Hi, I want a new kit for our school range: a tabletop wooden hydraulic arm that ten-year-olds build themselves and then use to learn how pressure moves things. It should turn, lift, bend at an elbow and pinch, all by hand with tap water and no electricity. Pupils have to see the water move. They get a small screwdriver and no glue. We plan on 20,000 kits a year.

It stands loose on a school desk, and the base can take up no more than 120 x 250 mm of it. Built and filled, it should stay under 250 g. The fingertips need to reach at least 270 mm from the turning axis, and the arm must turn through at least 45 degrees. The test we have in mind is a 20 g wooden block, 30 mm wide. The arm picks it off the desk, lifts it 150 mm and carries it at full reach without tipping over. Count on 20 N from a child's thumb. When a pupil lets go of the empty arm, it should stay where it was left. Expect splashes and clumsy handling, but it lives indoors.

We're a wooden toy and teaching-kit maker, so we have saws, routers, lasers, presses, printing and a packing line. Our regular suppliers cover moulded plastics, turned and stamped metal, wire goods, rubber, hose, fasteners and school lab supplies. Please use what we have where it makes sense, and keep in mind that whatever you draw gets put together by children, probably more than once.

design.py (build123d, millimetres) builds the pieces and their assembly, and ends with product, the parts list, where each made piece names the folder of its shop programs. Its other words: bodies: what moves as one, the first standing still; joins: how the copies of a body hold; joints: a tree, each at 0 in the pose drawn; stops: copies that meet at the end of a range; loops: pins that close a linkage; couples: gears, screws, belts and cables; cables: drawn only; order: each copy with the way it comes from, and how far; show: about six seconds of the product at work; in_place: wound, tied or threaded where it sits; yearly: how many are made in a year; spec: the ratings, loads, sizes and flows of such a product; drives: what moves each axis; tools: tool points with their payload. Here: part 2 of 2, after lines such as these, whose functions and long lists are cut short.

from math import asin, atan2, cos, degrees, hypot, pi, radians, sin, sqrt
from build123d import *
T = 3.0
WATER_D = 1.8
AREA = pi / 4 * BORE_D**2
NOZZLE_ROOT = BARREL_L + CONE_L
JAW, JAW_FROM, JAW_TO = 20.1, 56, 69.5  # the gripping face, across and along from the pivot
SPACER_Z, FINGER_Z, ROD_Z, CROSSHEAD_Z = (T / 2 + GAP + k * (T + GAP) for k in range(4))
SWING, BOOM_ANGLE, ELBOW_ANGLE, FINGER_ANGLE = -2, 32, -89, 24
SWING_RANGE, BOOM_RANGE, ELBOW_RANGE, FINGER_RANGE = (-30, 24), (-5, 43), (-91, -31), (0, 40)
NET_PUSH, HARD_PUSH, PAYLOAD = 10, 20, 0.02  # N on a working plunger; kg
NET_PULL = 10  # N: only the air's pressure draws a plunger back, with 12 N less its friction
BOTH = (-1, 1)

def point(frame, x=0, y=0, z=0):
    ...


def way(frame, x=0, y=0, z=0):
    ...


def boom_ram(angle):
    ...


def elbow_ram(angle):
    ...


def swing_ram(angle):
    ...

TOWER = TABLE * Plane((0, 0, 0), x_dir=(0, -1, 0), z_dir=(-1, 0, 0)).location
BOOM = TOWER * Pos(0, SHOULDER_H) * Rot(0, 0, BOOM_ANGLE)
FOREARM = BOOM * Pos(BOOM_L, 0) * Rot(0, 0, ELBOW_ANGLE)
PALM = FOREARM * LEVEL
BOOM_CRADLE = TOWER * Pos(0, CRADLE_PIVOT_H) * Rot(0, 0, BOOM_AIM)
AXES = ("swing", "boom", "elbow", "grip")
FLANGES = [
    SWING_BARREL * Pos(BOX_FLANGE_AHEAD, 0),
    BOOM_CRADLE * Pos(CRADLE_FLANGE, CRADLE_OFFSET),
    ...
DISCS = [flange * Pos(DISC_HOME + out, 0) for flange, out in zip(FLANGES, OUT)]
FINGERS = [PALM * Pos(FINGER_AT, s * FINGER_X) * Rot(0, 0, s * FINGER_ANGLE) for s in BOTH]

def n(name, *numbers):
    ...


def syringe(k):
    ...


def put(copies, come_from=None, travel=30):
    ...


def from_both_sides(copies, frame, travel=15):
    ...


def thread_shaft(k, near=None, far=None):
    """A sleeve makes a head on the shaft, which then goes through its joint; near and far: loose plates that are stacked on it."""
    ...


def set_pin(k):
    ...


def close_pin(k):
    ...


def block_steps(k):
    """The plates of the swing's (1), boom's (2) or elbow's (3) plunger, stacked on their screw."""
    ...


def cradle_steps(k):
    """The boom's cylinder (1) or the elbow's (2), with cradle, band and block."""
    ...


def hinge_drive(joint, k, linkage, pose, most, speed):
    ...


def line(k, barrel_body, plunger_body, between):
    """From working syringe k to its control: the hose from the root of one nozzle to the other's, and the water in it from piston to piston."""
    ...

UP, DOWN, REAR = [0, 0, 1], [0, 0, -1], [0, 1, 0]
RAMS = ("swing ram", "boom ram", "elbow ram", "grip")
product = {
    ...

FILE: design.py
    "couples": [{"follows": f"{name} control", "drive": RAMS[k], "ratio": -1, "cable": True} for k, name in enumerate(AXES)],
    # The boom is raised by a push; the swing's return, the forearm's lift and the grip are pulls, and have no more to give.
    "drives": [
        hinge_drive("swing", 1, swing_ram, SWING, NET_PULL, 30),
        hinge_drive("shoulder", 2, boom_ram, BOOM_ANGLE, HARD_PUSH, 25),
        hinge_drive("elbow", 3, elbow_ram, ELBOW_ANGLE, NET_PULL, 35),
        {"joint": "grip", "by": syringe(4)[:2], "rated": NET_PULL, "peak": NET_PULL, "speed": 15},
    ],
    "tools": [{"on": "Finger-2", "at": point(FINGERS[1], (JAW_FROM + JAW_TO) / 2, -JAW, FINGER_Z + T / 2), "payload_kg": PAYLOAD}],
    # Nothing is electric. The supply is a thumb on each control plunger (20 N, 1.7 bar). The four lines are silicone hose 2.5 x 5, full of water.
    # The swing's hose is short: it is cut to length with the two barrels drawn apart, and bends to a radius of 17 at the least as its barrel yaws.
    # The other three hang free, with slack for every pose and no clip
    "cables": [
        *line(0, "swing barrel", "swing plunger", []),
        *line(1, "boom cradle", "boom plunger", [["turret", point(TOWER, -28, 9, 3), way(TOWER, -0.85, -0.55, 0.25)], ["base", [-15, 58, 6], [-0.5, 0.85, 0]], ["base", [-23, 82, 6], [0, 1, 0]],
                                                 ["base", [-15, 106, 10], [0.4, 0.9, 0.25]]]),
        *line(2, "elbow cradle", "elbow plunger", [["turret", point(TOWER, -46, 62, -5), way(TOWER, -0.7, -0.65, -0.25)], ["base", [21, 68, 39], [0.1, 0.3, -0.95]],
                                                   ["base", [19, 81, 13], [-0.2, 0.7, -0.7]], ["base", [14, 102, 7], [-0.2, 1, 0.1]]]),
        *line(3, "forearm", "crosshead", [["forearm", point(FOREARM, -24, 12, -6.5), way(FOREARM, -0.85, -0.45, -0.25)], ["elbow plunger", point(DISCS[2], 5, 8.5, -7.9), way(DISCS[2], -0.7, 0.7)],
                                          ["boom", point(BOOM, 56, 61, 10), way(BOOM, -1, 0.15, 0.4)], ["turret", point(TOWER, -57, 115, 35), way(TOWER, -0.65, -0.72, 0.25)],
                                          ["base", [-37, 95, 58], [0.1, 0.1, -1]], ["base", [-34, 106, 23], [0.05, 0.7, -0.7]]]),
    ],
    "order": [
        put("Base-1"),
        put("Swing bearing-1", UP),
        put(n("Base screw", 1, 2, 3, 4), DOWN, 15),
        {"group": "tower", "steps": [put("Web-1"), *from_both_sides(n("Tower side", 1, 2), TOWER)]},
        {"group": "turret", "steps": [put("Turntable-1"), put("Swing hub-1", UP), put(n("Screw", 3, 4), UP, 15), put("@tower", UP), put(n("Screw", 5, 6), DOWN, 15), set_pin(1)]},
        put("@turret", UP),
        {"group": "swing pivot", "steps": [put("Swing screw-1"), put("Swing washer-1", UP), put("Swing tube-1", UP)]},
        put("@swing pivot", DOWN),
        {"group": "swing cylinder", "steps": [put(syringe(1)), *block_steps(1), put("Swing box wall-1", way(FLANGES[0], x=-1), 70),
                                              *[put(f"Swing box side-{k}", [s, 0, 0], 15) for k, s in zip((1, 2), BOTH)]]},
        put("@swing cylinder", UP),
        put(n("Base screw", 7, 8), DOWN, 15),
        put("Swing box lid-1", UP),
        close_pin(1),
        # Away from the model, each control syringe draws water through its hose, is bled nozzle up and is set to the 5 ml mark; it goes into the rack hose first.
        # Each working syringe takes its hose with its piston right home, so that no air is shut in: the swing's before the rack is set down, with the turntable turned back.
        {"group": "rack", "steps": [put("Rack wall-1"), put(n("Rack end", 1, 2), DOWN), *[put(syringe(k), REAR, 70) for k in (5, 6, 7, 8)],
                                    put("Rack lid-1", UP), put(n("Screw", 1, 2), UP, 15)]},
        put("@rack", UP),
        put(n("Base screw", 5, 6), DOWN, 15),
        {"group": "boom cylinder", "steps": cradle_steps(1)},
        put("@boom cylinder", way(BOOM_CRADLE, x=1), 50),
        *thread_shaft(1),
        {"group": "elbow cylinder", "steps": cradle_steps(2)},
        put("@elbow cylinder", UP),
        *thread_shaft(2, "Boom side-1", "Boom side-2"),
        # The boom's and the elbow's hoses go on now, while their plungers are not yet pinned and can go home.
        *thread_shaft(3),
        {"group": "forearm", "steps": [
            put(syringe(4)),
            put("Cradle end-3", way(FOREARM, x=-1), 15),
            put("Grip rail-1", way(FOREARM, z=-1), 15),
            put("Forearm deck-1", way(FOREARM, z=1)),
            put("Grip rail-2", way(FOREARM, z=1), 15),
            {"put": ["Rubber band-3"], "in_place": "wound"},
            *from_both_sides(n("Crosshead plate", 1, 2), PALM),
            put(n("Finger link", 1, 2), way(PALM, z=-1), 15),
            set_pin(6), set_pin(7), close_pin(6), close_pin(7),
            put("Forearm side-1", way(FOREARM, z=-1), 15),
            put("Web-2", way(FOREARM, z=1)),
            put("Forearm side-2", way(FOREARM, z=1), 15),
            put("Palm-1", way(FOREARM, x=1), 60),
            put("Keel-1", way(FOREARM, y=-1), 20),
            put(n("Finger spacer", 1, 2), way(PALM, z=1), 15),
            put(n("Finger", 1, 2), way(PALM, x=1)),
            set_pin(2), close_pin(2), set_pin(3), close_pin(3),
        ]},
        put("@forearm", way(FOREARM, x=1), 70),
        *thread_shaft(4),
        *thread_shaft(5),
        # The grip's hose goes on with the crosshead pushed home; only then are the links pinned to the fingers.
        set_pin(4), close_pin(4), set_pin(5), close_pin(5),
    ],
    "show": [
        {"move": {"elbow": 30, "shoulder": -14, "swing": 20, "grip": 2}, "seconds": 1.3},
        {"move": {"grip": -5}, "seconds": 0.6},
        {"move": {"shoulder": 8, "elbow": 50}, "seconds": 1.1},
        {"move": {"swing": -28}, "seconds": 1.3},
        {"move": {"shoulder": -10, "elbow": 22}, "seconds": 0.9},
        {"move": {"grip": 2}, "seconds": 0.5},
        {"move": {"swing": 0, "shoulder": 0, "elbow": 0, "grip": 0}, "seconds": 1},
    ],
    "spec": {
        "grams": 210,
        # What the payload asks of each axis, in N mm. There is no brake: piston friction holds the empty arm, and a thumb the loaded one.
        "work": [{"drive": drive, "by": "fluid", "out": out, "travel": limits[1] - limits[0], "newtons": newton_mm, "rated": NET_PUSH} for drive, (out, limits, newton_mm) in zip(RAMS, [
            ("swing", SWING_RANGE, 30), ("shoulder", BOOM_RANGE, 60), ("elbow", ELBOW_RANGE, 40), ("right finger", FINGER_RANGE, 40)])],
        "flows": [{"of": "water", "bar": round(10 * HARD_PUSH / AREA, 1), "in": point(FLANGES[k + 4], -NOZZLE_ROOT), "out": point(FLANGES[k], -NOZZLE_ROOT), "bore": WATER_D} for k in range(len(AXES))],
    },
}
